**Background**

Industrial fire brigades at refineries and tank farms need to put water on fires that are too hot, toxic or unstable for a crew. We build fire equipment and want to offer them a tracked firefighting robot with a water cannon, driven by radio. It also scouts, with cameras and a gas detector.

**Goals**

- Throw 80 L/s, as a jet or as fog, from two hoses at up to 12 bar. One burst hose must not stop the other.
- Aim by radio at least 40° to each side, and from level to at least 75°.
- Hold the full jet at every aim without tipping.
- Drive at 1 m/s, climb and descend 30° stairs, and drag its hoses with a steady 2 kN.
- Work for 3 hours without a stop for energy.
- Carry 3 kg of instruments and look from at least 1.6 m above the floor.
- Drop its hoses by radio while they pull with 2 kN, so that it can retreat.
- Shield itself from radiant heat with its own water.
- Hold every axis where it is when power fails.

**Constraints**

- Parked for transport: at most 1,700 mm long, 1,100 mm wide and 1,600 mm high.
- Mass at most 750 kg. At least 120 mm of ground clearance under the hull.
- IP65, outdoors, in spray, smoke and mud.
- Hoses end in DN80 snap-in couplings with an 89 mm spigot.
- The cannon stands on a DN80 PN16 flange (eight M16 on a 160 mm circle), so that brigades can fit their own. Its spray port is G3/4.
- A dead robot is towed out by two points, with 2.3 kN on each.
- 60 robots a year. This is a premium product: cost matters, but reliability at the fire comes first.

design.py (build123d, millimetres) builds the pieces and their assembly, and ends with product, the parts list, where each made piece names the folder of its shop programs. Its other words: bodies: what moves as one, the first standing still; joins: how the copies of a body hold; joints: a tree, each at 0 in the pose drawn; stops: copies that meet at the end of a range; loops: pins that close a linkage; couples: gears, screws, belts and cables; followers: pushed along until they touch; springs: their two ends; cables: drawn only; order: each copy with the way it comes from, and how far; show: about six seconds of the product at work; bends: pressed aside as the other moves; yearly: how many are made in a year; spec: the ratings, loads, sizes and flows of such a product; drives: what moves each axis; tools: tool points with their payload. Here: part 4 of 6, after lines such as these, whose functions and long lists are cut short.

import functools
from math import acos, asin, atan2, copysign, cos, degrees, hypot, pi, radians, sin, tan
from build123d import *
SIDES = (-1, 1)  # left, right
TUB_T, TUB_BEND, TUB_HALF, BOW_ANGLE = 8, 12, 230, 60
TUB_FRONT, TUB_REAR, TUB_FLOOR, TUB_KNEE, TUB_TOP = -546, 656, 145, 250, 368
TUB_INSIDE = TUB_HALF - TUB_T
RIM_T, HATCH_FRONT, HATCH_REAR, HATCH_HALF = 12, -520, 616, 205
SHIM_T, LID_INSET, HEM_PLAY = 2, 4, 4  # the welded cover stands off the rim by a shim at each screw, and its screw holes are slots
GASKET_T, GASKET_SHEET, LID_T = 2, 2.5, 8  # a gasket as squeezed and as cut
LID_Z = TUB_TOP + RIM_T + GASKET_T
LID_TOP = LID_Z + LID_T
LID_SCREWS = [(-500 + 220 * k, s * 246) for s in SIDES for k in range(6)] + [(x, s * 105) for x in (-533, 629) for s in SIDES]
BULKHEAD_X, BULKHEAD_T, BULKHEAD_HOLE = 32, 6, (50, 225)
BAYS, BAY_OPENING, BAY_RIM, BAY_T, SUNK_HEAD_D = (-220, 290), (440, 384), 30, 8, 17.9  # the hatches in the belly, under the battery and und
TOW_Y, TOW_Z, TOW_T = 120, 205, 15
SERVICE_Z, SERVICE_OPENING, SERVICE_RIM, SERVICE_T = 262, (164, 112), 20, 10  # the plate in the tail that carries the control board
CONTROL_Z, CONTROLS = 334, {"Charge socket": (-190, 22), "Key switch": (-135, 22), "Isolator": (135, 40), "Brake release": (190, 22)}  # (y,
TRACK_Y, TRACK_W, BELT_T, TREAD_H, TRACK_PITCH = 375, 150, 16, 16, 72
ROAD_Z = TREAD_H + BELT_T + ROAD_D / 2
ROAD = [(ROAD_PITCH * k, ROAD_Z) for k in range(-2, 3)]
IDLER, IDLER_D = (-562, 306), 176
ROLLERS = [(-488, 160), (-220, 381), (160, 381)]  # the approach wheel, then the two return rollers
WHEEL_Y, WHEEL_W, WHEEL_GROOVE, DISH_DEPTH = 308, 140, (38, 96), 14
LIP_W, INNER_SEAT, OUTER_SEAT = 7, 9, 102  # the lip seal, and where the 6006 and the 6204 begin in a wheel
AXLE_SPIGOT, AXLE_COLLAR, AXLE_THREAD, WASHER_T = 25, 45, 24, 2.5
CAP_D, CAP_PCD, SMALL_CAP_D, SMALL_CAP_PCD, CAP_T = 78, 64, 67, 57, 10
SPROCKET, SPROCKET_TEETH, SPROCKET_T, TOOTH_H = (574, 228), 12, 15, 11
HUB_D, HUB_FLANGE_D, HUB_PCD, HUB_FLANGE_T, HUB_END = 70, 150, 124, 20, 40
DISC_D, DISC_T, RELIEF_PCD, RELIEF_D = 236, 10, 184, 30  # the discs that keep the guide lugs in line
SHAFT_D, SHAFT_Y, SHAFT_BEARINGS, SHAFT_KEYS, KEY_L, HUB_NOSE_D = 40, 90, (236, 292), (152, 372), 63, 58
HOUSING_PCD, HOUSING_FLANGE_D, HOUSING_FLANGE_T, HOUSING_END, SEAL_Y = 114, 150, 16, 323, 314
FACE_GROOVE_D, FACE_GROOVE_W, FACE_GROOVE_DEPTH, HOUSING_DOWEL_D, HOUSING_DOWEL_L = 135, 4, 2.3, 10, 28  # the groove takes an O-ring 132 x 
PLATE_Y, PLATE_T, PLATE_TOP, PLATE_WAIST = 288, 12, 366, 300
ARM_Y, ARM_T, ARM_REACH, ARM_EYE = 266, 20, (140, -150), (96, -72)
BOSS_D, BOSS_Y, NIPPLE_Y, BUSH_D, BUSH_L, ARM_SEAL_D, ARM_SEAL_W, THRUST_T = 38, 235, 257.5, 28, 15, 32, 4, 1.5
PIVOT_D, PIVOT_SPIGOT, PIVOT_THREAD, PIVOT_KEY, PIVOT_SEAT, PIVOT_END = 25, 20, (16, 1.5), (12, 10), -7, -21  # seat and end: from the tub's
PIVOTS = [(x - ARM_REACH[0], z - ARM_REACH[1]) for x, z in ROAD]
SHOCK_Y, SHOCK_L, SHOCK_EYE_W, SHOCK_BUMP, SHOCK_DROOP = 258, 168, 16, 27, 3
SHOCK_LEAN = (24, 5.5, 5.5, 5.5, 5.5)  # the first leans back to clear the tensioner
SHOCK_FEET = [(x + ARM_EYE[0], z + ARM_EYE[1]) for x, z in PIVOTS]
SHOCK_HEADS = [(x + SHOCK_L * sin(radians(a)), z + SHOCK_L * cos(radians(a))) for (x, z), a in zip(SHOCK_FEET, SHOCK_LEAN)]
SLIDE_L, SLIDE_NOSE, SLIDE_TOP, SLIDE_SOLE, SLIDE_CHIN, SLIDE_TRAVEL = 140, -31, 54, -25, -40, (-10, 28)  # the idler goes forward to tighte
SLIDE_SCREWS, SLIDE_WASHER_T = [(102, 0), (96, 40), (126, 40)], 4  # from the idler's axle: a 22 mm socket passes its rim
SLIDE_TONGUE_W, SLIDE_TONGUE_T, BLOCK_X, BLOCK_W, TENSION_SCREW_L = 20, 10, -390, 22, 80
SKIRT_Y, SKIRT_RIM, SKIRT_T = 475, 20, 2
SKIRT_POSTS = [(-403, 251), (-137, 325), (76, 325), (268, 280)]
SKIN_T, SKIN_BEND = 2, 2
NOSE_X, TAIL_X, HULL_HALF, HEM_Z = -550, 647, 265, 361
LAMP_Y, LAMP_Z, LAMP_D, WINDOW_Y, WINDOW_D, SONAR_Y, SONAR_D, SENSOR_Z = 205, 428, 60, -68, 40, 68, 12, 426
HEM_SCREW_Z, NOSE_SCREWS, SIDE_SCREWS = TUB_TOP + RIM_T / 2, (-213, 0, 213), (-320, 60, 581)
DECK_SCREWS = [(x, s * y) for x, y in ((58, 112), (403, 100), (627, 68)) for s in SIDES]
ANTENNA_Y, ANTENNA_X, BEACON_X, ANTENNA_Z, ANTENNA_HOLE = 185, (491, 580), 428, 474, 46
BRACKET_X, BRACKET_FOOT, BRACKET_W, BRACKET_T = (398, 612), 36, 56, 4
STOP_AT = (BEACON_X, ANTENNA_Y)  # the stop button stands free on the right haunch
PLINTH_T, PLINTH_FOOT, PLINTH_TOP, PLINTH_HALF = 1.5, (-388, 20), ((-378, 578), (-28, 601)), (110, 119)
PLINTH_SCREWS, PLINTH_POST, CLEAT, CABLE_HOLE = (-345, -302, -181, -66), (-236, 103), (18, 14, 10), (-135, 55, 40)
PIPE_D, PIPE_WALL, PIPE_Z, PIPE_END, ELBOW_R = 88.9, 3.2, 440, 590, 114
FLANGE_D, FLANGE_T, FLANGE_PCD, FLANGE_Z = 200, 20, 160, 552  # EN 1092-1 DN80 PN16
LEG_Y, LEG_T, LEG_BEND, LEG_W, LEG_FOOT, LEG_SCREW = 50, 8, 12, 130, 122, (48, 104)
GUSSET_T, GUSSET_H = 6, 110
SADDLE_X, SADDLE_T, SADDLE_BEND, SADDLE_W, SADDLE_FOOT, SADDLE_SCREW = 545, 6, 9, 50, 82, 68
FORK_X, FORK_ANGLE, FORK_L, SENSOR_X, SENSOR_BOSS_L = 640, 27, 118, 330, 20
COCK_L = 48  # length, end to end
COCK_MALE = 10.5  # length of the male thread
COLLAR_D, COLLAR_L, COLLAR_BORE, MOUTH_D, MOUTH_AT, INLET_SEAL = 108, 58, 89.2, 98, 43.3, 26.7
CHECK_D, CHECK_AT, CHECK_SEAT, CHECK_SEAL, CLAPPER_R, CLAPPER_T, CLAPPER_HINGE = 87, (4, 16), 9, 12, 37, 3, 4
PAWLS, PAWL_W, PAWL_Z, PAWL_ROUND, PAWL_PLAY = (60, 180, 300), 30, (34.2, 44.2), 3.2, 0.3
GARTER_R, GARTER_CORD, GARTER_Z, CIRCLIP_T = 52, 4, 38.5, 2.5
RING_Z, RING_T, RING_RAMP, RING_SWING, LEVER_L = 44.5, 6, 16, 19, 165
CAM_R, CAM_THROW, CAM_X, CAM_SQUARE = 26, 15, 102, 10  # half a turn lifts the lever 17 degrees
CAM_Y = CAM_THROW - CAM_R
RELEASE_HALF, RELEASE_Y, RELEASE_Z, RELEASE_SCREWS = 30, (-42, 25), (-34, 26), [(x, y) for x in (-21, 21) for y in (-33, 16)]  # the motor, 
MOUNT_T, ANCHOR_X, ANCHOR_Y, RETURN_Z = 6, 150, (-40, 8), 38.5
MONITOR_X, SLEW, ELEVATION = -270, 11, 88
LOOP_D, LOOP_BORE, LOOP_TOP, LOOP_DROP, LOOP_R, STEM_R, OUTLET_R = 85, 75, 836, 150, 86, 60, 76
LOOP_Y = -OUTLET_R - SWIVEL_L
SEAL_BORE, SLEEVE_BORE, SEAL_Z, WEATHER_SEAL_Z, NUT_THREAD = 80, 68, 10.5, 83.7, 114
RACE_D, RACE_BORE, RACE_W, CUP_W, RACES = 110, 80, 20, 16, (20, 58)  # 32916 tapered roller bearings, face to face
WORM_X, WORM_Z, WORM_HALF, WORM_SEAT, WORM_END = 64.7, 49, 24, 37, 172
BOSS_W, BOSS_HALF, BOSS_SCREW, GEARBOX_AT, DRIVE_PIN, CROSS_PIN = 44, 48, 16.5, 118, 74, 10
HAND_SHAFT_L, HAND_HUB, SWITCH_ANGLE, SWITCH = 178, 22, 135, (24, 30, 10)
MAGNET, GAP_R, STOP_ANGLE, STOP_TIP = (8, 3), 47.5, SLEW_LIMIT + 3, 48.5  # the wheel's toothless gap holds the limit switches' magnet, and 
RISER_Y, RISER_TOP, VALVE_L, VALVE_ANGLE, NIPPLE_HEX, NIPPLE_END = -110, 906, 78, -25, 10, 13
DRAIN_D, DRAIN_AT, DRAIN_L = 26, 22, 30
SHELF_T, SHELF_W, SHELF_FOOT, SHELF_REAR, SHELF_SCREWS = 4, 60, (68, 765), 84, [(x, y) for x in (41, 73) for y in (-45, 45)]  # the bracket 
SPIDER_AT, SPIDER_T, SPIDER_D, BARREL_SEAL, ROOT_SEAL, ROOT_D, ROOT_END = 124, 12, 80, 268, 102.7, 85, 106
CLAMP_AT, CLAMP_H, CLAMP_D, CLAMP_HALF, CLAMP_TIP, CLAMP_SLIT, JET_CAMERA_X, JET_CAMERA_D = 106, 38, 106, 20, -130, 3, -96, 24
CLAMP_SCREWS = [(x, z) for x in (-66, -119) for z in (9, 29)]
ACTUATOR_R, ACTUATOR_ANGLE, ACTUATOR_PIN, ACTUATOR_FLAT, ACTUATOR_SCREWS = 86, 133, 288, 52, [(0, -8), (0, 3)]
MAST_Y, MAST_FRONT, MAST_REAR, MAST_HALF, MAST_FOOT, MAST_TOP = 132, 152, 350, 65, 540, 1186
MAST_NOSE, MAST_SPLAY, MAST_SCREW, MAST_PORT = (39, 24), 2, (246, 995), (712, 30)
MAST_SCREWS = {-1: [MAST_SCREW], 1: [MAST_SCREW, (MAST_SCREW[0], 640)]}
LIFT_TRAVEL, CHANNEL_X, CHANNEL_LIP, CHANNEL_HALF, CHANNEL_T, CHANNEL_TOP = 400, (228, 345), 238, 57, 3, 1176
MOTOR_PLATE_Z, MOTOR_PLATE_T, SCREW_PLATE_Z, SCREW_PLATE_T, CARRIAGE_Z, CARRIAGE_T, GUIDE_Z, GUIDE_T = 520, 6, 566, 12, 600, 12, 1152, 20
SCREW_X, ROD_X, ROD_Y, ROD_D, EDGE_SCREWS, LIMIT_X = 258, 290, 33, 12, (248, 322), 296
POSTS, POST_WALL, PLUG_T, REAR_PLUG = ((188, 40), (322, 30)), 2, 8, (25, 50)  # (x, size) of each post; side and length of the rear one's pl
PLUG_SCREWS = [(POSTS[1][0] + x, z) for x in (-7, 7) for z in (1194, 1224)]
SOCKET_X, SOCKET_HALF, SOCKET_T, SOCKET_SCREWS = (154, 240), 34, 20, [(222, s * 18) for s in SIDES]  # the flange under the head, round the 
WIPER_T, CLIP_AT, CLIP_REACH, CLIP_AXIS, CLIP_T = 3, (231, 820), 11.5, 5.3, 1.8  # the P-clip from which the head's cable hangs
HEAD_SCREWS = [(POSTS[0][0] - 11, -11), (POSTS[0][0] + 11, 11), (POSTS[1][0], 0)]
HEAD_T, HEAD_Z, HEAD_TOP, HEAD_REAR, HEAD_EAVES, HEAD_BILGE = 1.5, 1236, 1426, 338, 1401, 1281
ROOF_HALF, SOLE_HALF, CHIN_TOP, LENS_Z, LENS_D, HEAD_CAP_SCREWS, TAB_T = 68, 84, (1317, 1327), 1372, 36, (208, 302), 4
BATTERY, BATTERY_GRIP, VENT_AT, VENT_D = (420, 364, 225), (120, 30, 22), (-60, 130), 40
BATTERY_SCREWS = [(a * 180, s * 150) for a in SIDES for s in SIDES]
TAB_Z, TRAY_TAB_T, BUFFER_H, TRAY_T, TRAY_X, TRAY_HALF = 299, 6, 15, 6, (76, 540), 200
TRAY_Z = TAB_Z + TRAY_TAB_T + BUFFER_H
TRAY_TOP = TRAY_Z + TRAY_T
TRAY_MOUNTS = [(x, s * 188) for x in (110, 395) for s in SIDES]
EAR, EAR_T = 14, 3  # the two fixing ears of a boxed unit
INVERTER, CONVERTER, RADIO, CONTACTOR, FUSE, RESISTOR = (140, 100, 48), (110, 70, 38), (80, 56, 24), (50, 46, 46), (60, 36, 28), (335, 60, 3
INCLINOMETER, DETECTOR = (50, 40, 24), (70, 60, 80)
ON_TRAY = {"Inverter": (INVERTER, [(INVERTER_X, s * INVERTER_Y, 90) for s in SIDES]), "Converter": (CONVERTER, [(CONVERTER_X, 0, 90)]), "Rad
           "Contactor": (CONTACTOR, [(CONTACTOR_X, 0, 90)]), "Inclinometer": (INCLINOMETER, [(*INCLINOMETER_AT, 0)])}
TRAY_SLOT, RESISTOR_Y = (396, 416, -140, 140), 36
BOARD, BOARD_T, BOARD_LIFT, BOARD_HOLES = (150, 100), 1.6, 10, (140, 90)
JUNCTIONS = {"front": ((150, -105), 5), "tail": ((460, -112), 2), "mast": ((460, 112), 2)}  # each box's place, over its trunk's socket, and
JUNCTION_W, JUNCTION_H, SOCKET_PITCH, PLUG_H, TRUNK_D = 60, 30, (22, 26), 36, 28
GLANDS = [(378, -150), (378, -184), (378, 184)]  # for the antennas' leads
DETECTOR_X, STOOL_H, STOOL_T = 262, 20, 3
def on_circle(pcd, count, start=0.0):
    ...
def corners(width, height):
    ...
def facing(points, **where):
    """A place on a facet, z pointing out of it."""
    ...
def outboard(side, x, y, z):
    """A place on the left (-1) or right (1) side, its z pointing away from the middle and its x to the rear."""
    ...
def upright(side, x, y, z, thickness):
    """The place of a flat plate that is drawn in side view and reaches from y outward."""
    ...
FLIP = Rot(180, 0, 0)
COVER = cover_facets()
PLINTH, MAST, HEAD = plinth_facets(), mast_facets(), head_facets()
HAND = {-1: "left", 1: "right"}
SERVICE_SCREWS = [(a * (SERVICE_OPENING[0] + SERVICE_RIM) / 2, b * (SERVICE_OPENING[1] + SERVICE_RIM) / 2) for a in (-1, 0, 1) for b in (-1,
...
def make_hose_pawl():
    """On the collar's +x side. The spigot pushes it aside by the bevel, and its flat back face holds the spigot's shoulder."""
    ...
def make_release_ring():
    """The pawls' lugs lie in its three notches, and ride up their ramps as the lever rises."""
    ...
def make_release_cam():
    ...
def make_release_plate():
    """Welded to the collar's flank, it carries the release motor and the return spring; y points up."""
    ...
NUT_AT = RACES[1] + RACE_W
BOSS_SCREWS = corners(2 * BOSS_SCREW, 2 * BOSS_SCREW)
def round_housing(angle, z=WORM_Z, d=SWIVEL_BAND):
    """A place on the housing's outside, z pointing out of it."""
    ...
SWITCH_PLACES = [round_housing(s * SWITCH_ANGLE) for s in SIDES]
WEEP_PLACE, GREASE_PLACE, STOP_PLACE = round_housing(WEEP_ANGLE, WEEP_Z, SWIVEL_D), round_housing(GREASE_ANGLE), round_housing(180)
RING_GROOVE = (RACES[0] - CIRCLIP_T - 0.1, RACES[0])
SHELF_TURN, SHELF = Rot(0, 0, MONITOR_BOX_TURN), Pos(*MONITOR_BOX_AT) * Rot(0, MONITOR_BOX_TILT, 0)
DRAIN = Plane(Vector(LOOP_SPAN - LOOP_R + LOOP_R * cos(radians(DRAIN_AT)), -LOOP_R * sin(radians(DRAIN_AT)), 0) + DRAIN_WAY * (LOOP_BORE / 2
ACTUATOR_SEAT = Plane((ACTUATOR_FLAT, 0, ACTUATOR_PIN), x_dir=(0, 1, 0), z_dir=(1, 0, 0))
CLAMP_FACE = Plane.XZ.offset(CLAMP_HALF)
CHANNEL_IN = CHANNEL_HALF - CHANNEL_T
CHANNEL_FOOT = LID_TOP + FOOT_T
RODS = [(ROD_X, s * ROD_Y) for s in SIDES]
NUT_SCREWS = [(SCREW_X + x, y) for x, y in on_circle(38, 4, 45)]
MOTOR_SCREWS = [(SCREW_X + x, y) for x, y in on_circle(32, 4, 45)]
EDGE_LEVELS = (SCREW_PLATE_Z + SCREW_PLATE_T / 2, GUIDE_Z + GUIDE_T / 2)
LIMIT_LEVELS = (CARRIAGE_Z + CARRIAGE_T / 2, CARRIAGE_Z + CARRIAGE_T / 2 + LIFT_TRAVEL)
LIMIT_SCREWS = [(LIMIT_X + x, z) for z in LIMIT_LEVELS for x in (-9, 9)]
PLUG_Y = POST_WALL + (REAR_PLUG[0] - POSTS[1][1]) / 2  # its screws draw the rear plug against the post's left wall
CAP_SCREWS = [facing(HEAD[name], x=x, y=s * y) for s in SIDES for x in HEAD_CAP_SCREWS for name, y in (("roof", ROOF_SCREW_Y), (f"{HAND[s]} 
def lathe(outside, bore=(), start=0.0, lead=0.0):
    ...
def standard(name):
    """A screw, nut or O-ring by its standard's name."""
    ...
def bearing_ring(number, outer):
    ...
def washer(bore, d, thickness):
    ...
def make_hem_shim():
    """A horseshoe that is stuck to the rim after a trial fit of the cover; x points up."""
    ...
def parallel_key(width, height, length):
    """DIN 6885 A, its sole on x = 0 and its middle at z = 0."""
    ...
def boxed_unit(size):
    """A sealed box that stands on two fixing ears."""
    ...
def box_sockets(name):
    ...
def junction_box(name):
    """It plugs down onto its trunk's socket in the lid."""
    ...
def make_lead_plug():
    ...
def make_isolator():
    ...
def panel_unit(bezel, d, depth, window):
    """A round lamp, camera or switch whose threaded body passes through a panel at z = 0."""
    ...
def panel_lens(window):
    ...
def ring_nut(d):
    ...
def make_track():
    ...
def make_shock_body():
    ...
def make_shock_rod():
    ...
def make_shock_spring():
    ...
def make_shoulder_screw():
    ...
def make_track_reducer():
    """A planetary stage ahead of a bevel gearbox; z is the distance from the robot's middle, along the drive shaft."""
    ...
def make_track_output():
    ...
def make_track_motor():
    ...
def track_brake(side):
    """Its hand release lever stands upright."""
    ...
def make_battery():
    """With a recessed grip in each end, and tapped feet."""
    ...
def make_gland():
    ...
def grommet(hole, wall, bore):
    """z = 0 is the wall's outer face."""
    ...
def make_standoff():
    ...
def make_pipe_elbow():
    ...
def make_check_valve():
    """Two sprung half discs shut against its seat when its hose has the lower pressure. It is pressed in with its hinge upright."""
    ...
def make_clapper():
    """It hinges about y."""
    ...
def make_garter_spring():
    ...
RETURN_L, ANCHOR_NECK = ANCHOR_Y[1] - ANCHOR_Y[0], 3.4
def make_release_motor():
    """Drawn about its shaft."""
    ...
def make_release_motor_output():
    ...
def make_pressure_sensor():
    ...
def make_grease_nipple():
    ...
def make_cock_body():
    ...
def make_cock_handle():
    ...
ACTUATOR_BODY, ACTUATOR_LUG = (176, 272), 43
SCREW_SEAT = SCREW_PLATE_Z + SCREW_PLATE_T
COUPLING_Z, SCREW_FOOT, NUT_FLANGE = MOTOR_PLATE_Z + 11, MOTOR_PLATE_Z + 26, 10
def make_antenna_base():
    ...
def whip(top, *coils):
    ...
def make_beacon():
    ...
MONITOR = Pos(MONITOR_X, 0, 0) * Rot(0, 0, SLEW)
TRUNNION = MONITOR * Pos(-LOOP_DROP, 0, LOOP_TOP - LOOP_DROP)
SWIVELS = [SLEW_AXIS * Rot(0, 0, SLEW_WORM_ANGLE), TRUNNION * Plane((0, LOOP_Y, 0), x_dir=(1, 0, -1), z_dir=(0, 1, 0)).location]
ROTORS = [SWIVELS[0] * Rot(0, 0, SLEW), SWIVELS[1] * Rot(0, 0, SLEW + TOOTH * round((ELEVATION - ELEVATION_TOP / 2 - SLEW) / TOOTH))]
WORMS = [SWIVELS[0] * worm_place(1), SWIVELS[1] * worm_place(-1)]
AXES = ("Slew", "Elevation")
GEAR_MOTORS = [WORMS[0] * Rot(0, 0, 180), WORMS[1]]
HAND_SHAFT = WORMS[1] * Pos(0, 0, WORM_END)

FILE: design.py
HAND_WHEELS = [WORMS[0] * Pos(0, 0, WORM_END - HAND_HUB), HAND_SHAFT * Pos(0, 0, HAND_SHAFT_L - HAND_HUB)]
STEM = MONITOR * Pos(0, 0, LOOP_TOP)
LOOP = STEM * Plane((0, LOOP_Y, 0), x_dir=(-1, 0, -1), z_dir=(1, 0, -1)).location
RISER = MONITOR * Pos(0, RISER_Y, RISER_TOP) * Rot(0, 0, VALVE_ANGLE)
CURTAIN = RISER * Pos(0, 0, 2 * NIPPLE_HEX + VALVE_L)
NOZZLE = TRUNNION * Rot(0, ELEVATION - 90, 0)
CLAMP = NOZZLE * Pos(0, 0, CLAMP_AT)
ACTUATOR = NOZZLE * Rot(0, 0, ACTUATOR_ANGLE)
FORK = Pos(FORK_X, 0, PIPE_Z)
COLLARS = [FORK * Plane(Vector(way) * FORK_L, x_dir=(-abs(way[1]), s * way[0], 0), z_dir=way).location for s, way in zip(SIDES, BRANCHES)]
PAWL_PLACES = [collar * Rot(0, 0, angle) for collar in COLLARS for angle in PAWLS]
CLAPPERS = [collar * Rot(0, 0, angle) * Pos(CLAPPER_HINGE, 0, CHECK_SEAT) for collar in COLLARS for angle in (0, 180)]
RELEASES = [collar * Pos(CAM_X, s * CAM_Y, 0) * Rot(0, 0, 180 * (s < 0)) for s, collar in zip(SIDES, COLLARS)]
RINGS = [collar * Pos(0, 0, RING_Z + RING_T * (s < 0)) * Rot(180 * (s < 0), 0, 0) for s, collar in zip(SIDES, COLLARS)]
RETURNS = [collar * Plane((ANCHOR_X, s * ANCHOR_Y[0], RETURN_Z), x_dir=(0, 0, 1), z_dir=(0, s, 0)).location for s, collar in zip(SIDES, COLLARS)]
SENSOR = outboard(-1, SENSOR_X, SENSOR_SEAT, PIPE_Z)
MAST_AT = Pos(0, MAST_Y, 0)
SERVICE = Plane((TUB_REAR + GASKET_T, 0, SERVICE_Z), x_dir=(0, -1, 0), z_dir=(-1, 0, 0)).location
SQUEEZE = (GASKET_SHEET - GASKET_T) / 2
DRIVES = [outboard(s, SPROCKET[0], 0, SPROCKET[1]) for s in SIDES]
HUBS = [place * Pos(0, 0, TRACK_Y) for place in DRIVES]
STATIONS = [(s, k) for s in SIDES for k in range(len(ROAD))]
ROAD_WHEELS = [outboard(s, ROAD[k][0], WHEEL_Y, ROAD_Z) for s, k in STATIONS]
IDLERS = [outboard(s, IDLER[0], WHEEL_Y + PLATE_Y - ARM_Y - ARM_T, IDLER[1]) for s in SIDES]
SMALL_WHEELS = [outboard(s, x, WHEEL_Y, z) for s in SIDES for x, z in ROLLERS]
WHEELS = ROAD_WHEELS + IDLERS + SMALL_WHEELS
SHOCKS = [Pos(SHOCK_HEADS[k][0], s * SHOCK_Y, SHOCK_HEADS[k][1]) * Rot(0, SHOCK_LEAN[k], 0) for s, k in STATIONS]
TENSION_Y = PLATE_Y + PLATE_T + BLOCK_W / 2
TENSIONERS = [Plane((BLOCK_X, s * TENSION_Y, IDLER[1]), x_dir=(0, 0, 1), z_dir=(1, 0, 0)).location for s in SIDES]
LAMPS = [facing(COVER["nose"], y=s * LAMP_Y, z=LAMP_Z) for s in SIDES]
NOSE_CAMERA, SONAR = (facing(COVER["tongue"], y=y, z=SENSOR_Z) for y in (WINDOW_Y, SONAR_Y))
STOP_BUTTON = facing(COVER["right haunch"], x=STOP_AT[0], y=STOP_AT[1])
TAIL_UNITS = {name: Plane((TUB_REAR, y, CONTROL_Z), x_dir=(0, 1, 0), z_dir=(1, 0, 0)).location for name, (y, _) in CONTROLS.items()}
HEM = [Plane(at, x_dir=(0, 0, 1), z_dir=out).location
       for at, out in [*(((NOSE_X, y, HEM_SCREW_Z), (-1, 0, 0)) for y in NOSE_SCREWS), *(((x, s * HULL_HALF, HEM_SCREW_Z), (0, s, 0)) for s in SIDES for x in SIDE_SCREWS)]]
VENT, BAY_Z = Pos(*VENT_AT, LID_TOP), TUB_FLOOR - GASKET_T
HATCHES = [Pos(x, 0, BAY_Z - BAY_T) * FLIP for x in BAYS]
RESISTORS = [Pos(BAYS[1], s * RESISTOR_Y, BAY_Z) for s in SIDES]
BOSSES = [Plane((x, s * BOSS_Y, z), x_dir=(0, 0, -1), z_dir=(0, s, 0)).location for s in SIDES for x, z in PIVOTS]
SLIDE_LOCKS = [(IDLER[0] + x, IDLER[1] + z) for x, z in SLIDE_SCREWS]
COCK = FORK * SUMP.location * Plane((0, 0, COCK_L / 2 - COCK_MALE), x_dir=(0, 0, 1), z_dir=(1, 0, 0)).location
BOXES = {name: Pos(*at, LID_TOP) for name, (at, _) in JUNCTIONS.items()}
CLIP = MAST_AT * outboard(-1, CLIP_AT[0] - CLIP_REACH, -CHANNEL_IN, CLIP_AT[1])
HEAD_CAMERAS = [MAST_AT * facing(HEAD[wall], y=0, z=LENS_Z) for wall in ("front", "back")]
ANTENNAS = [Pos(ANTENNA_X[0], -ANTENNA_Y, ANTENNA_Z), Pos(ANTENNA_X[1], -ANTENNA_Y, ANTENNA_Z), Pos(ANTENNA_X[1], ANTENNA_Y, ANTENNA_Z)]
PLINTH_PLACES = [plinth_screw(s, x) for s in SIDES for x in PLINTH_SCREWS]
DETECTOR_AT = MAST_AT * Pos(DETECTOR_X, 0, HEAD_Z + HEAD_T + STOOL_H) * Rot(0, 0, 90)
SWITCHES = [swivel * place for swivel in SWIVELS for place in SWITCH_PLACES]


def raised(places, *heights):
    return [place * Pos(0, 0, z) for place in places for z in heights]


def pattern(places, spots, z):
    return [place * Pos(x, y, z) for place in places for x, y in spots]


def laid(spots, z):
    return [Pos(x, y, z) for x, y in spots]


def flanks(spots, y):
    return [outboard(s, x, y, z) for s in SIDES for x, z in spots]


def behind(places, thickness):
    return [place * Pos(0, 0, -thickness) * FLIP for place in places]


def boss_ends(depth):
    """Places so deep in both ends of each arm's boss, z pointing out of it."""
    return [end for place in BOSSES for end in (place * Pos(0, 0, depth) * FLIP, place * Pos(0, 0, BOSS_L - depth))]


PLACES = {
    # tub
    "Tub side": [upright(s, 0, TUB_INSIDE, 0, TUB_T) for s in SIDES],
    "Tub rim": [Pos(0, 0, TUB_TOP)],
    "Bulkhead": [Plane.YZ.offset(BULKHEAD_X).location],
    "Tray tab": [Pos(x, y, TAB_Z) * Rot(0, 0, 180 * (y < 0)) for x, y in TRAY_MOUNTS],
    "Tow eye": [upright(s, TUB_REAR, TOW_Y, TOW_Z, TOW_T) for s in SIDES],
    **dict.fromkeys(["Pivot socket", "Pivot pin"], flanks(PIVOTS, TUB_HALF)),
    "Shock pin": flanks(SHOCK_HEADS, TUB_HALF),
    "Hatch gasket": laid([(x, 0) for x in BAYS], BAY_Z - SQUEEZE),
    "Battery hatch": HATCHES[:1],
    "Drive hatch": HATCHES[1:],
    "Hatch screw": pattern(HATCHES, BAY_SCREWS, 0),
    "Lid gasket": [Pos(0, 0, TUB_TOP + RIM_T - SQUEEZE)],
    "Lid": [Pos(0, 0, LID_Z)],
    "Lid screw": laid(LID_SCREWS, LID_TOP),
    "Gland": laid(GLANDS, LID_TOP),
    "Trunk socket": laid(BOX_SPOTS, LID_Z),
    "Trunk nut": laid(BOX_SPOTS, LID_TOP),
    "Battery vent": [VENT],
    "Vent nut": behind([VENT], LID_T),
    "Bulkhead grommet": [Plane.YZ.offset(BULKHEAD_X + BULKHEAD_T).location * Pos(s * BULKHEAD_HOLE[0], BULKHEAD_HOLE[1]) for s in SIDES],
    "Plinth grommet": [facing(PLINTH["top"], x=CABLE_HOLE[0], y=CABLE_HOLE[1])],
    "Head grommet": [MAST_AT * Pos(POSTS[0][0], 0, HEAD_Z + HEAD_T)],
    # track drives
    **dict.fromkeys(["Track reducer", "Track output", "Track motor", "Bearing housing", "Drive shaft"], DRIVES),
    **{f"{HAND[s].title()} brake": [place] for s, place in zip(SIDES, DRIVES)},
    "Housing O-ring": raised(DRIVES, HOUSING_Y + FACE_GROOVE_DEPTH / 2),
    "Housing dowel": pattern(DRIVES, HOUSING_DOWELS, TUB_HALF - (TUB_T + HOUSING_DOWEL_L) / 2),
    "Housing screw": pattern(DRIVES, HOUSING_SCREWS, HOUSING_Y + HOUSING_FLANGE_T),
    **dict.fromkeys(["Shaft bearing inner", "Shaft bearing outer"], raised(DRIVES, *SHAFT_BEARINGS)),
    "Shaft seal": raised(DRIVES, SEAL_Y),
    "Shaft key": [place * Pos(SHAFT_D / 2 - 5, 0, y) for place in DRIVES for y in SHAFT_KEYS],
    "Sprocket hub": HUBS,
    "Sprocket": raised(HUBS, -SPROCKET_T / 2),
    "Sprocket spacer": raised(HUBS, SPROCKET_T / 2),
    "Sprocket disc": raised(HUBS, -STACK - DISC_T, STACK),
    "Sprocket bolt": pattern(HUBS, on_circle(HUB_PCD, 6, 30), STACK + DISC_T),
    "Sprocket nut": behind(pattern(HUBS, on_circle(HUB_PCD, 6, 30), 0), STACK + DISC_T),
    "End washer": raised(HUBS, HUB_END),
    "End screw": raised(HUBS, HUB_END + 6),
    "Track": [outboard(-1, 0, s * TRACK_Y, 0) for s in SIDES[::-1]],
    # suspension
    "Arm plate": [upright(s, PIVOTS[k][0], ARM_Y, PIVOTS[k][1], ARM_T) for s, k in STATIONS],
    "Arm boss": BOSSES,
    "Arm bush": boss_ends(ARM_SEAL_W + BUSH_L),
    "Arm seal": boss_ends(ARM_SEAL_W),
    "Thrust washer": boss_ends(0),
    "Arm nipple": [place * round_housing(0, NIPPLE_Y - BOSS_Y, BOSS_D) for place in BOSSES],
    **dict.fromkeys(["Shock body", "Shock rod", "Shock spring"], SHOCKS),
    "Shoulder screw": behind(flanks(SHOCK_FEET, ARM_Y), 0),
    "Pin spacer": flanks(SHOCK_HEADS, SHOCK_Y + SHOCK_EYE_W / 2),
    "Side plate": [upright(s, 0, PLATE_Y, 0, PLATE_T) for s in SIDES],
    "Plate screw": flanks(SHOCK_HEADS, PLATE_Y + PLATE_T),
    "Pivot washer": flanks(PIVOTS, PLATE_Y + PLATE_T),
    "Pivot screw": flanks(PIVOTS, PLATE_Y + PLATE_T + WASHER_T),
    "Idler slide": [upright(s, IDLER[0], PLATE_Y - ARM_T, IDLER[1], ARM_T) for s in SIDES],
    "Slide washer": flanks(SLIDE_LOCKS, PLATE_Y + PLATE_T),
    "Slide screw": flanks(SLIDE_LOCKS, PLATE_Y + PLATE_T + SLIDE_WASHER_T),
    "Slide tongue": [Pos(IDLER[0] + SLIDE_L, s * TENSION_Y, IDLER[1]) * Rot(180 * (s < 0), 0, 0) for s in SIDES],
    "Tension block": TENSIONERS,
    "Tension screw": raised(TENSIONERS, IDLER[0] + SLIDE_L + TENSION_SCREW_L - BLOCK_X),
    "Tension nut": raised(TENSIONERS, ARM_T),
    "Skirt post": flanks(SKIRT_POSTS, PLATE_Y + PLATE_T),
    "Post screw": behind(flanks(SKIRT_POSTS, PLATE_Y), 0),
    "Skirt screw": flanks(SKIRT_POSTS, SKIRT_Y),
    # wheels
    "Long axle": ROAD_WHEELS + IDLERS,
    "Short axle": SMALL_WHEELS,
    "Axle nut": behind(ROAD_WHEELS + IDLERS, WHEEL_Y - ARM_Y) + behind(SMALL_WHEELS, WHEEL_Y - PLATE_Y),
    "Road wheel": ROAD_WHEELS,
    "Idler": IDLERS,
    "Roller": SMALL_WHEELS,
    "Road tyre": raised(ROAD_WHEELS, *TYRES_AT),
    "Roller tyre": raised(SMALL_WHEELS, *TYRES_AT),
    **dict.fromkeys(["Root bearing inner", "Root bearing outer"], raised(WHEELS, INNER_SEAT)),
    **dict.fromkeys(["Tip bearing inner", "Tip bearing outer"], raised(WHEELS, OUTER_SEAT)),
    "Wheel seal": WHEELS,
    "Wheel washer": raised(WHEELS, AXLE_NUT),
    "Wheel nut": raised(WHEELS, AXLE_NUT + WASHER_T),
    "Wheel cap": raised(ROAD_WHEELS + IDLERS, DISH_FLOOR),
    "Roller cap": raised(SMALL_WHEELS, DISH_FLOOR),
    "Cap screw": pattern(ROAD_WHEELS + IDLERS, on_circle(CAP_PCD, 4), DISH_FLOOR + CAP_T) + pattern(SMALL_WHEELS, on_circle(SMALL_CAP_PCD, 4), DISH_FLOOR + CAP_T),
    # electrics
    "Battery": [Pos(BAYS[0], 0, BAY_Z)],
    "Battery screw": pattern(HATCHES[:1], BATTERY_SCREWS, 0),
    "Brake resistor": RESISTORS,
    "Resistor screw": ear_screws(RESISTOR, RESISTORS),
    "Tray buffer": laid(TRAY_MOUNTS, TAB_Z + TRAY_TAB_T),
    "Tray": [Pos(0, 0, TRAY_Z)],
    "Tray screw": laid(TRAY_MOUNTS, TRAY_TOP),
    **{name: [hung(*spot) for spot in spots] for name, (_, spots) in ON_TRAY.items()},
    "Unit screw": UNIT_SCREWS,
    "Fuse": [FUSE_AT],
    "Fuse screw": FUSE_SCREWS,
    "Service gasket": raised([SERVICE], -SQUEEZE),
    "Service plate": [SERVICE],
    "Service screw": behind(pattern([SERVICE], SERVICE_SCREWS, 0), SERVICE_T),
    "Board standoff": pattern([SERVICE], corners(*BOARD_HOLES), 0),
    "Control board": raised([SERVICE], BOARD_LIFT),
    "Board screw": pattern([SERVICE], corners(*BOARD_HOLES), BOARD_LIFT + BOARD_T),
    "Front box": [BOXES["front"]],
    "Rear box": [BOXES["tail"], BOXES["mast"]],
    "Lead plug": [spot for name, box in BOXES.items() for spot in pattern([box], box_sockets(name), JUNCTION_H)],
    "Junction screw": laid(JUNCTION_SCREWS, LID_TOP + EAR_T),
    "Antenna bracket": [Pos(0, s * ANTENNA_Y, 0) for s in SIDES],
    "Bracket screw": laid(BRACKET_SCREWS, LID_TOP + BRACKET_T),
    **{name: [place] for kind, place in zip(("Short", "Long", "Video"), ANTENNAS) for name in (f"{kind} antenna base", f"{kind} antenna whip")},
    "Beacon": [Pos(BEACON_X, -ANTENNA_Y, ANTENNA_Z)],
    **dict.fromkeys(["Headlamp", "Headlamp lens"], LAMPS),
    "Headlamp nut": behind(LAMPS, SKIN_T),
    **dict.fromkeys(["Nose camera", "Nose camera window"], [NOSE_CAMERA]),
    "Nose camera nut": behind([NOSE_CAMERA], SKIN_T),
    "Sonar": [SONAR],
    "Sonar nut": behind([SONAR], SKIN_T),
    **{name: [place] for name, place in TAIL_UNITS.items()},
    "Stop button": [STOP_BUTTON],
    "Panel nut": behind([STOP_BUTTON], SKIN_T) + behind([place for name, place in TAIL_UNITS.items() if name != "Isolator"], TUB_T),
    "Isolator nut": behind([TAIL_UNITS["Isolator"]], TUB_T),
    # cover
    "Hem screw": HEM,
    "Hem shim": raised(HEM, -SKIN_T - SHIM_T),
    "Deck screw": [facing(COVER["deck"], x=x, y=y) for x, y in DECK_SCREWS],
    "Plinth cleat": raised(PLINTH_PLACES, -PLINTH_T - 0.1),
    "Plinth post": PLINTH_TOP_SCREWS,
    "Plinth screw": PLINTH_PLACES + PLINTH_TOP_SCREWS,
    # water pipe
    "Main pipe": [Pos(PIPE_START, 0, PIPE_Z) * Rot(0, 90, 0)],
    "Pipe elbow": [Pos(MONITOR_X, 0, PIPE_Z)],
    "Pipe flange": [Pos(MONITOR_X, 0, FLANGE_Z)],
    "Pedestal leg": [Pos(MONITOR_X, 0, 0) * Rot(0, 0, 90 * s) for s in SIDES],
    "Leg gusset": [Plane((MONITOR_X + end * (LEG_W - GUSSET_T) / 2, s * (LEG_Y + LEG_T), LID_TOP + LEG_T), x_dir=(0, s, 0), z_dir=(s, 0, 0)).location for s in SIDES for end in SIDES],
    "Leg screw": laid(LEG_SCREWS, LID_TOP + LEG_T),
    "Pipe saddle": [Pos(SADDLE_X, 0, 0) * Rot(0, 0, 90 * s) for s in SIDES],
    "Saddle screw": laid(SADDLE_SCREWS, LID_TOP + SADDLE_T),
    "Inlet fork": [FORK],
    "Drain cock": [COCK], "Drain cock handle": [COCK * Rot(0, 0, -90)],  # shut
    "Sensor boss": [SENSOR],
    "Pressure sensor": raised([SENSOR], SENSOR_BOSS_L),
    "Pressure switch": [FORK * GAUGE.location],
    # hose couplings
    **dict.fromkeys(["Inlet collar", "Check valve"], COLLARS),
    "Clapper": CLAPPERS,
    "Check O-ring": raised(COLLARS, CHECK_SEAL),
    "Check circlip": raised(COLLARS, CHECK_AT[1]),
    "Inlet O-ring": raised(COLLARS, INLET_SEAL),
    "Hose pawl": PAWL_PLACES,
    "Garter spring": raised(COLLARS, GARTER_Z),
    "Release ring": RINGS,
    "Ring circlip": raised(COLLARS, CIRCLIP_AT),
    "Release plate": [collar * Pos(0, 0, RELEASE_Z[1] + MOUNT_T * (s < 0)) * Rot(180 * (s < 0), 0, 0) for s, collar in zip(SIDES, COLLARS)],
    **dict.fromkeys(["Release motor", "Release motor output"], RELEASES),
    "Release screw": pattern(RELEASES, RELEASE_SCREWS, RELEASE_Z[1] + MOUNT_T),
    "Release cam": raised(RELEASES, RING_Z),
    "Cam washer": raised(RELEASES, RING_Z + RING_T),
    "Cam screw": raised(RELEASES, RING_Z + RING_T + 1.6),
    "Anchor pin": [place * Pos(0, 0, z) * Rot(0, turn, 0) for place in RETURNS for z, turn in ((0, 90), (RETURN_L, -90))],
    "Return spring": RETURNS,
    # monitor
    "Flange gasket": [Pos(MONITOR_X, 0, FLANGE_Z + FLANGE_T - SQUEEZE)],
    "Base flange": [Pos(MONITOR_X, 0, BASE_Z)],
    "Flange bolt": pattern([Pos(MONITOR_X, 0, BASE_Z)], FLANGE_BOLTS, FLANGE_T),
    "Base pipe": [Pos(MONITOR_X, 0, BASE_Z + 2)],
    **dict.fromkeys(["Swivel housing", "Swivel nut"], SWIVELS),
    "Swivel sleeve": ROTORS,
    **dict.fromkeys(["Swivel bearing inner", "Swivel bearing outer"], [end for place in SWIVELS for end in (place * Pos(0, 0, RACES[0]), place * Pos(0, 0, NUT_AT) * FLIP)]),
    "Swivel O-ring": raised(SWIVELS, SEAL_Z),
    "Weather O-ring": raised(SWIVELS, WEATHER_SEAL_Z),
    "Retaining ring": raised(SWIVELS, RING_GROOVE[1] - CIRCLIP_T),
    "Wheel key": [place * Pos(RACE_BORE / 2 - 3.5, 0, WORM_Z) for place in ROTORS],
    "Worm wheel": raised(ROTORS, WORM_Z),
    "Limit magnet": [place * round_housing(180, d=2 * (GAP_R - MAGNET[1] - 0.2)) for place in ROTORS],
    "Stop screw": [place * round_housing(180, d=2 * (STOP_TIP + 16)) for place in SWIVELS],
    "Grease nipple": [place * GREASE_PLACE for place in SWIVELS],
    "Worm": WORMS,
    **dict.fromkeys(["Worm bearing inner", "Worm bearing outer"], raised(WORMS, -WORM_SEAT - 10, WORM_SEAT)),
    "Worm cap": behind(WORMS, BOSS_HALF),
    "Worm cap screw": pattern(behind(WORMS, BOSS_HALF), BOSS_SCREWS, 5),
    **{name: [place] for axis, motor, worm in zip(AXES, GEAR_MOTORS, WORMS) for name, place in ((f"{axis} motor", motor), (f"{axis} motor output", worm))},
    "Gear motor bolt": pattern(WORMS, BOSS_SCREWS, BOSS_HALF + 6),
    "Hand shaft": [HAND_SHAFT],
    "Hand wheel": HAND_WHEELS,
    "Wheel pin": [place * Pos(0, 0, HAND_HUB - CROSS_PIN) * Rot(0, 90, 0) for place in HAND_WHEELS],
    "Shaft pin": [place * Rot(0, 90, 0) for place in raised(WORMS, DRIVE_PIN) + raised([HAND_SHAFT], -CROSS_PIN)],
    "Swivel switch": SWITCHES,
    "Switch screw": raised(SWITCHES, SWITCH[2]),
    "Monitor stem": [STEM],
    "Monitor loop": [LOOP],
    "Drain boss": [LOOP * DRAIN.location],
    "Drain plug": [LOOP * DRAIN.location * Pos(0, 0, DRAIN_L)],
    "Nipple": raised([RISER], 0, NIPPLE_HEX + VALVE_L),
    "Box bracket": [MONITOR * SHELF_TURN], "Monitor box": [MONITOR * SHELF_TURN * SHELF],
    "Box screw": [MONITOR * SHELF_TURN * SHELF * Pos(x, y, -SHELF_T) * Rot(180, 0, 0) for x, y in SHELF_SCREWS],
    **dict.fromkeys(["Valve body", "Valve coil"], raised([RISER], NIPPLE_HEX)),
    **dict.fromkeys(["Curtain nozzle", "Curtain deflector"], [CURTAIN]),
    # nozzle
    **dict.fromkeys(["Outlet elbow", "Outlet ring", "Barrel", "Baffle stem", "Baffle", "Fog ring"], [NOZZLE]),
    "Root O-ring": raised([NOZZLE], ROOT_SEAL),
    "Spider": raised([NOZZLE], SPIDER_AT),
    "Stem nut": behind([NOZZLE], -SPIDER_AT),
    "Barrel O-ring": raised([NOZZLE], BARREL_SEAL),
    **dict.fromkeys(["Pattern sleeve", "Actuator"], [ACTUATOR]),
    "Actuator rod": [ACTUATOR * Pos(ACTUATOR_R, 0, 0)],
    "Actuator screw": pattern([ACTUATOR * ACTUATOR_SEAT.location], ACTUATOR_SCREWS, ACTUATOR_LUG),
    "Nozzle clamp": [CLAMP],
    "Clamp screw": pattern([CLAMP * CLAMP_FACE.location], CLAMP_SCREWS, 0),
    **dict.fromkeys(["Jet camera", "Jet camera bezel"], [CLAMP * Pos(JET_CAMERA_X, 0, CLAMP_H)]),
    # head lift
    "Lift foot": raised([MAST_AT], LID_TOP),
    "Foot screw": laid(LIFT_SCREWS, CHANNEL_FOOT),
    **dict.fromkeys(["Lift channel", "Mast shroud", "Mast back", "Mast cap", "Head band", "Head chin", "Head floor", "Head back", "Head baffle", "Head cap"], [MAST_AT]),
    "Shroud pad": [MAST_AT * outboard(s, x, CHANNEL_HALF, z) for s in SIDES for x, z in MAST_SCREWS[s]],
    "Shroud screw": [MAST_AT * outboard(s, x, MAST_HALF, z) for s in SIDES for x, z in MAST_SCREWS[s]],
    "Post wiper": raised([MAST_AT], MAST_TOP),
    "Port plug": [MAST_AT * facing(MAST["front"], y=0, z=MAST_PORT[0])],
    "Cable clip": [CLIP],
    "Clip screw": pattern([CLIP], [(CLIP_REACH, 0)], CLIP_T),
    "Clip nut": behind(pattern([CLIP], [(CLIP_REACH, 0)], 0), CHANNEL_T),
    "Motor plate": raised([MAST_AT], MOTOR_PLATE_Z),
    **dict.fromkeys(["Lift motor", "Lift motor shaft"], pattern([MAST_AT], [(SCREW_X, 0)], MOTOR_PLATE_Z)),
    "Lift motor screw": pattern([MAST_AT], MOTOR_SCREWS, MOTOR_PLATE_Z + MOTOR_PLATE_T),
    "Coupling": pattern([MAST_AT], [(SCREW_X, 0)], COUPLING_Z),
    "Screw plate": raised([MAST_AT], SCREW_PLATE_Z),
    **dict.fromkeys(["Screw bearing inner", "Screw bearing outer"], pattern([MAST_AT], [(SCREW_X, 0)], SCREW_SEAT - 8)),
    "Lead screw": pattern([MAST_AT], [(SCREW_X, 0)], 0),
    "Lead nut": pattern([MAST_AT], [(SCREW_X, 0)], CARRIAGE_Z),

    "Lead nut screw": behind(pattern([MAST_AT], NUT_SCREWS, CARRIAGE_Z), NUT_FLANGE),
    "Guide rod": pattern([MAST_AT], RODS, SCREW_SEAT),
    "Rod screw": behind(pattern([MAST_AT], RODS, SCREW_PLATE_Z), 0),
    "Rod bush": pattern([MAST_AT], RODS, CARRIAGE_Z + CARRIAGE_T),
    "Stop collar": pattern([MAST_AT], RODS, CARRIAGE_Z + CARRIAGE_T + 1 + LIFT_TRAVEL),
    "Top guide": raised([MAST_AT], GUIDE_Z),
    "Edge screw": [MAST_AT * place for z in EDGE_LEVELS for place in flanks([(x, z) for x in EDGE_SCREWS], CHANNEL_HALF)],
    "Limit switch": [MAST_AT * outboard(-1, LIMIT_X, CHANNEL_IN, z) * FLIP for z in LIMIT_LEVELS],
    "Limit screw": [MAST_AT * outboard(-1, x, CHANNEL_HALF, z) for x, z in LIMIT_SCREWS],
    "Carriage": raised([MAST_AT], CARRIAGE_Z),
    **{name: pattern([MAST_AT], [(x, 0)], CARRIAGE_Z + CARRIAGE_T) for name, (x, _) in zip(("Front post", "Rear post"), POSTS)},
    "Front plug": raised([MAST_AT], HEAD_Z - PLUG_T),
    "Rear plug": pattern([MAST_AT], [(POSTS[1][0], PLUG_Y)], HEAD_Z - REAR_PLUG[1]),
    "Plug screw": [MAST_AT * outboard(-1, x, POSTS[1][1] / 2, z) for x, z in PLUG_SCREWS],
    # head
    "Head socket": raised([MAST_AT], HEAD_Z - SOCKET_T),
    "Socket screw": pattern([MAST_AT], SOCKET_SCREWS, HEAD_Z + HEAD_T),
    "Head screw": pattern([MAST_AT], HEAD_SCREWS, HEAD_Z + HEAD_T),
    "Head tab": [MAST_AT * Pos(sum(HEAD_CAP_SCREWS) / 2, 0, 0) * Rot(0, 0, 90 * s) for s in SIDES],
    "Head cap screw": [MAST_AT * place for place in CAP_SCREWS],
    **dict.fromkeys(["Head camera", "Head camera lens"], HEAD_CAMERAS),
    "Head camera nut": behind(HEAD_CAMERAS, HEAD_T),
    **dict.fromkeys(["Detector stool", "Gas detector"], [DETECTOR_AT]),
    "Detector screw": ear_screws(DETECTOR, [DETECTOR_AT]),
}

FASTENERS = {
    "Lid screw": "ISO4762 M8x20", "Service screw": "ISO4762 M6x20", "Housing screw": "ISO4762 M10x40", "Sprocket bolt": "ISO4762 M10x90", "Sprocket nut": "ISO7040 M10", "End screw": "ISO4762 M12x30",
    "Plate screw": "ISO7380 M10x25", "Post screw": "ISO7380 M10x25", "Slide screw": "ISO4017 M10x35", "Tension screw": f"ISO4017 M10x{TENSION_SCREW_L}", "Tension nut": "ISO4035 M10", "Skirt screw": "ISO7380 M6x12",
    "Axle nut": f"ISO4035 M{AXLE_THREAD}", "Wheel nut": "ISO4035 M16", "Cap screw": "ISO7380 M4x20", "Battery screw": "ISO10642 M8x20", "Tray screw": "ISO4762 M6x12",
    "Unit screw": "ISO4762 M4x10", "Board screw": "ISO4762 M3x6", "Junction screw": "ISO4762 M4x10", "Bracket screw": "ISO4762 M4x12", "Hem screw": "ISO7380 M5x12",
    "Deck screw": "ISO7380 M5x8", "Plinth screw": "ISO7380 M4x10", "Leg screw": "ISO4762 M8x16", "Saddle screw": "ISO4762 M8x16", "Flange bolt": "ISO4017 M16x40",
    "Worm cap screw": "ISO4762 M4x12", "Gear motor bolt": "ISO4762 M4x12", "Switch screw": "ISO7380 M4x16", "Stem nut": "ISO7040 M12", "Actuator screw": "ISO4762 M6x50", "Box screw": "ISO4762 M5x12",
    "Clamp screw": "ISO4762 M5x35", "Foot screw": "ISO4762 M8x16", "Shroud screw": "ISO7380 M5x8", "Lift motor screw": "ISO7380 M4x12", "Lead nut screw": "ISO4762 M5x20",
    "Rod screw": "ISO4762 M6x25", "Edge screw": "ISO7380 M5x16", "Limit screw": "ISO4762 M3x8", "Head screw": "ISO7380 M6x10", "Head cap screw": "ISO7380 M4x6",
    "Detector screw": "ISO4762 M4x10", "Fuse screw": "ISO4762 M4x10", "Release screw": "ISO4762 M6x16", "Cam screw": "ISO4762 M6x12", "Stop screw": "ISO4026 M10x16",
    "Clip screw": "ISO7380 M5x10", "Clip nut": "ISO4032 M5", "Swivel O-ring": "ORING 75x3", "Weather O-ring": "ORING 84x2.5", "Root O-ring": "ORING 81x2.5", "Barrel O-ring": "ORING 83x3",
    "Inlet O-ring": "ORING 87.4x4", "Check O-ring": "ORING 82x3", "Housing O-ring": "ORING 132x3", "Pivot screw": "ISO7380 M10x30", "Hatch screw": "ISO10642 M8x20",
    "Resistor screw": "ISO4762 M4x10", "Plug screw": "ISO7380 M3x8", "Socket screw": "ISO7380 M6x16",
}


def placed(name, piece=None):
    """The copies of a piece; one that PLACES doesn't list is drawn where it stands."""
    return [place * (piece or standard(FASTENERS[name])) for place in PLACES.get(name, [Location()])]


if __name__ == "__main__":
    assembly = Compound(children=[
        *placed("Tub floor", make_tub_floor()),  # Tub floor
        *placed("Tub side", make_tub_side()),  # Tub side
        *placed("Tub rim", make_tub_rim()),  # Tub rim
        *placed("Bulkhead", make_bulkhead()),  # Bulkhead
        *placed("Tray tab", make_tray_tab()),  # Tray tab
        *placed("Tow eye", make_tow_eye()),  # Tow eye
        *placed("Pivot socket", make_pivot_socket()),  # Pivot socket
        *placed("Pivot pin", make_pivot_pin()),  # Pivot pin
        *placed("Shock pin", make_shock_pin()),  # Shock pin
        *placed("Hatch gasket", make_hatch_gasket()),  # Hatch gasket
        *placed("Battery hatch", make_battery_hatch()),  # Battery hatch
        *placed("Drive hatch", make_drive_hatch()),  # Drive hatch
        *placed("Hatch screw"),  # Hatch screw
        *placed("Lid gasket", make_lid_gasket()),  # Lid gasket
        *placed("Lid", make_lid()),  # Lid
        *placed("Lid screw"),  # Lid screw
        *placed("Gland", make_gland()),  # Gland
        *placed("Trunk socket", lathe([(TRUNK_D + 6, 0), (TRUNK_D, 16), (TRUNK_D - 4, 22)], start=-24)),  # Trunk socket
        *placed("Trunk nut", ring_nut(TRUNK_D)),  # Trunk nut
        *placed("Battery vent", lathe([(VENT_D, 0), (50, 6), (44, 12), (52, 20)], [(32, 12), (0, 20)], -16)),  # Battery vent
        *placed("Vent nut", ring_nut(VENT_D)),  # Vent nut
        *placed("Bulkhead grommet", grommet(44, BULKHEAD_T, 30)),  # Bulkhead grommet
        *placed("Plinth grommet", grommet(CABLE_HOLE[2], PLINTH_T, 30)),  # Plinth grommet
        *placed("Head grommet", grommet(14, HEAD_T + PLUG_T, 6)),  # Head grommet
        *placed("Track reducer", make_track_reducer()),  # Track reducer
        *placed("Track output", make_track_output()),  # Track output
        *placed("Track motor", make_track_motor()),  # Track motor
        *placed("Left brake", track_brake(-1)),  # Left brake
        *placed("Right brake", track_brake(1)),  # Right brake
        *placed("Bearing housing", make_bearing_housing()),  # Bearing housing
        *placed("Drive shaft", make_drive_shaft()),  # Drive shaft
        *placed("Housing O-ring"),  # Housing O-ring
        *placed("Housing dowel", lathe([(HOUSING_DOWEL_D, HOUSING_DOWEL_L)], lead=1)),  # Housing dowel
        *placed("Housing screw"),  # Housing screw
        *placed("Shaft bearing inner", bearing_ring(6208, False)),  # Shaft bearing inner
        *placed("Shaft bearing outer", bearing_ring(6208, True)),  # Shaft bearing outer
        *placed("Shaft seal", washer(HUB_NOSE_D, 72, 8)),  # Shaft seal
        *placed("Shaft key", parallel_key(12, 8, KEY_L)),  # Shaft key
        *placed("Sprocket hub", make_sprocket_hub()),  # Sprocket hub
        *placed("Sprocket", make_sprocket()),  # Sprocket
        *placed("Sprocket spacer", make_sprocket_spacer()),  # Sprocket spacer
        *placed("Sprocket disc", make_sprocket_disc()),  # Sprocket disc
        *placed("Sprocket bolt"),  # Sprocket bolt
        *placed("Sprocket nut"),  # Sprocket nut
        *placed("End washer", make_end_washer()),  # End washer
        *placed("End screw"),  # End screw
        *placed("Track", make_track()),  # Track
        *placed("Arm plate", make_arm_plate()),  # Arm plate
        *placed("Arm boss", make_arm_boss()),  # Arm boss
        *placed("Arm bush", washer(PIVOT_D + 0.04, BUSH_D, BUSH_L)),  # Arm bush
        *placed("Arm seal", washer(JOURNAL_D, ARM_SEAL_D, ARM_SEAL_W)),  # Arm seal
        *placed("Thrust washer", washer(PIVOT_D + 1, 44, THRUST_T)),  # Thrust washer
        *placed("Arm nipple", make_grease_nipple()),  # Arm nipple
        *placed("Shock body", make_shock_body()),  # Shock body
        *placed("Shock rod", make_shock_rod()),  # Shock rod
        *placed("Shock spring", make_shock_spring()),  # Shock spring
        *placed("Shoulder screw", make_shoulder_screw()),  # Shoulder screw
        *placed("Pin spacer", make_pin_spacer()),  # Pin spacer
        *placed("Side plate", make_side_plate()),  # Side plate
        *placed("Plate screw"),  # Plate screw
        *placed("Pivot washer", washer(10.5, 30, WASHER_T)),  # Pivot washer
        *placed("Pivot screw"),  # Pivot screw
        *placed("Idler slide", make_idler_slide()),  # Idler slide
        *placed("Slide washer", washer(10.5, 28, SLIDE_WASHER_T)),  # Slide washer
        *placed("Slide screw"),  # Slide screw
        *placed("Slide tongue", make_slide_tongue()),  # Slide tongue
        *placed("Tension block", make_tension_block()),  # Tension block
        *placed("Tension screw"),  # Tension screw
        *placed("Tension nut"),  # Tension nut
        *placed("Skirt post", make_skirt_post()),  # Skirt post
        *placed("Post screw"),  # Post screw
        *placed("Left skirt", make_left_skirt()),  # Left skirt
        *placed("Right skirt", make_right_skirt()),  # Right skirt
        *placed("Skirt screw"),  # Skirt screw
        *placed("Long axle", make_long_axle()),  # Long axle
        *placed("Short axle", make_short_axle()),  # Short axle
        *placed("Axle nut"),  # Axle nut
        *placed("Road wheel", make_road_wheel()),  # Road wheel
        *placed("Idler", make_idler()),  # Idler
        *placed("Roller", make_roller()),  # Roller
        *placed("Road tyre", make_road_tyre()),  # Road tyre
        *placed("Roller tyre", make_roller_tyre()),  # Roller tyre
        *placed("Root bearing inner", bearing_ring(6006, False)),  # Root bearing inner
        *placed("Root bearing outer", bearing_ring(6006, True)),  # Root bearing outer
        *placed("Tip bearing inner", bearing_ring(6204, False)),  # Tip bearing inner
        *placed("Tip bearing outer", bearing_ring(6204, True)),  # Tip bearing outer
        *placed("Wheel seal", washer(AXLE_COLLAR, 55, LIP_W)),  # Wheel seal
        *placed("Wheel washer", washer(17, 28, WASHER_T)),  # Wheel washer
        *placed("Wheel nut"),  # Wheel nut
        *placed("Wheel cap", make_wheel_cap()),  # Wheel cap
        *placed("Roller cap", make_roller_cap()),  # Roller cap
        *placed("Cap screw"),  # Cap screw
        *placed("Battery", make_battery()),  # Battery
        *placed("Battery screw"),  # Battery screw
        *placed("Tray buffer", lathe([(6, 0), (20, BUFFER_H)], [(0, BUFFER_H - 7), (6, BUFFER_H)], -10)),  # Tray buffer
        *placed("Tray", make_tray()),  # Tray
        *placed("Tray screw"),  # Tray screw
        *placed("Inverter", boxed_unit(INVERTER)),  # Inverter
        *placed("Converter", boxed_unit(CONVERTER)),  # Converter
        *placed("Radio", boxed_unit(RADIO)),  # Radio
        *placed("Contactor", boxed_unit(CONTACTOR)),  # Contactor
        *placed("Fuse", boxed_unit(FUSE)),  # Fuse
        *placed("Brake resistor", boxed_unit(RESISTOR)),  # Brake resistor
        *placed("Resistor screw"),  # Resistor screw
        *placed("Inclinometer", boxed_unit(INCLINOMETER)),  # Inclinometer
        *placed("Fuse screw"),  # Fuse screw
        *placed("Unit screw"),  # Unit screw
        *placed("Service gasket", make_service_gasket()),  # Service gasket
        *placed("Service plate", make_service_plate()),  # Service plate
        *placed("Service screw"),  # Service screw
        *placed("Board standoff", make_standoff()),  # Board standoff
        *placed("Control board", make_control_board()),  # Control board
        *placed("Board screw"),  # Board screw
        *placed("Front box", junction_box("front")),  # Front box
        *placed("Rear box", junction_box("tail")),  # Rear box
        *placed("Lead plug", make_lead_plug()),  # Lead plug
        *placed("Junction screw"),  # Junction screw
        *placed("Antenna bracket", make_antenna_bracket()),  # Antenna bracket
        *placed("Bracket screw"),  # Bracket screw
        *placed("Short antenna base", make_antenna_base()),  # Short antenna base
        *placed("Short antenna whip", whip(762, (672, 22))),  # Short antenna whip
        *placed("Long antenna base", make_antenna_base()),  # Long antenna base
        *placed("Long antenna whip", whip(1245, (900, 55))),  # Long antenna whip
        *placed("Video antenna base", make_antenna_base()),  # Video antenna base
        *placed("Video antenna whip", whip(1145, (690, 48), (900, 52))),  # Video antenna whip
        *placed("Beacon", make_beacon()),  # Beacon
        *placed("Headlamp", panel_unit(LAMP_D + 7, LAMP_D, 48, LAMP_D - 6)),  # Headlamp
        *placed("Headlamp lens", panel_lens(LAMP_D - 6)),  # Headlamp lens
        *placed("Headlamp nut", ring_nut(LAMP_D)),  # Headlamp nut
        *placed("Nose camera", panel_unit(WINDOW_D + 7, WINDOW_D, 55, WINDOW_D - 6)),  # Nose camera
        *placed("Nose camera window", panel_lens(WINDOW_D - 6)),  # Nose camera window
        *placed("Nose camera nut", ring_nut(WINDOW_D)),  # Nose camera nut
        *placed("Sonar", panel_unit(SONAR_D + 4, SONAR_D, 45, SONAR_D - 3)),  # Sonar
        *placed("Sonar nut", ring_nut(SONAR_D)),  # Sonar nut
        *placed("Stop button", lathe([(22, 0), (30, 12), (22, 20), (40, 30), ((40, 30), 34)], start=-40)),  # Stop button
        *placed("Key switch", lathe([(22, 0), (30, 10), (18, 20)], start=-40)),  # Key switch
        *placed("Charge socket", lathe([(22, 0), (32, 4), (27, 18)], start=-25)),  # Charge socket
        *placed("Isolator", make_isolator()),  # Isolator
        *placed("Isolator nut", ring_nut(40)),  # Isolator nut
        *placed("Brake release", lathe([(22, 0), (28, 8), (10, 22), (34, 34)], start=-50, lead=1)),  # Brake release
        *placed("Panel nut", ring_nut(22)),  # Panel nut
        *placed("Left side panel", make_left_side_panel()),  # Left side panel
        *placed("Right side panel", make_right_side_panel()),  # Right side panel
        *placed("Left shoulder strip", make_left_shoulder_strip()),  # Left shoulder strip
        *placed("Right shoulder strip", make_right_shoulder_strip()),  # Right shoulder strip
        *placed("Left haunch", make_left_haunch()),  # Left haunch
        *placed("Right haunch", make_right_haunch()),  # Right haunch
        *placed("Hood", make_hood()),  # Hood
        *placed("Nose panel", make_nose_panel()),  # Nose panel
        *placed("Tail panel", make_tail_panel()),  # Tail panel
        *placed("Deck frame", make_deck_frame()),  # Deck frame
        *placed("Deck panel", make_deck_panel()),  # Deck panel
        *placed("Plinth", make_plinth()),  # Plinth
        *placed("Hem screw"),  # Hem screw
        *placed("Hem shim", make_hem_shim()),  # Hem shim
        *placed("Deck screw"),  # Deck screw
        *placed("Plinth cleat", make_plinth_cleat()),  # Plinth cleat
        *placed("Plinth post", make_plinth_post()),  # Plinth post
        *placed("Plinth screw"),  # Plinth screw
        *placed("Main pipe", make_main_pipe()),  # Main pipe
        *placed("Pipe elbow", make_pipe_elbow()),  # Pipe elbow
        *placed("Pipe flange", make_pipe_flange()),  # Pipe flange
        *placed("Pedestal leg", make_pedestal_leg()),  # Pedestal leg
        *placed("Leg gusset", make_leg_gusset()),  # Leg gusset
        *placed("Leg screw"),  # Leg screw
        *placed("Pipe saddle", make_pipe_saddle()),  # Pipe saddle
        *placed("Saddle screw"),  # Saddle screw
        *placed("Inlet fork", make_inlet_fork()),  # Inlet fork
        *placed("Drain cock", make_cock_body()),  # Drain cock
        *placed("Drain cock handle", make_cock_handle()),  # Drain cock handle
        *placed("Inlet collar", make_inlet_collar()),  # Inlet collar
        *placed("Inlet O-ring"),  # Inlet O-ring
        *placed("Sensor boss", make_sensor_boss()),  # Sensor boss
        *placed("Pressure sensor", make_pressure_sensor()),  # Pressure sensor
        *placed("Pressure switch", make_pressure_sensor()),  # Pressure switch
        *placed("Check valve", make_check_valve()),  # Check valve
        *placed("Clapper", make_clapper()),  # Clapper
        *placed("Check O-ring"),  # Check O-ring
        *placed("Check circlip", washer(CHECK_D - 5, CHECK_GROOVE[0], CIRCLIP_T)),  # Check circlip
        *placed("Hose pawl", make_hose_pawl()),  # Hose pawl
        *placed("Garter spring", make_garter_spring()),  # Garter spring
        *placed("Release ring", make_release_ring()),  # Release ring
        *placed("Ring circlip", washer(MOUTH_D - 3.5, MOUTH_D + 7, CIRCLIP_T)),  # Ring circlip
        *placed("Release plate", make_release_plate()),  # Release plate
        *placed("Release motor", make_release_motor()),  # Release motor
        *placed("Release motor output", make_release_motor_output()),  # Release motor output
        *placed("Release screw"),  # Release screw
        *placed("Release cam", make_release_cam()),  # Release cam
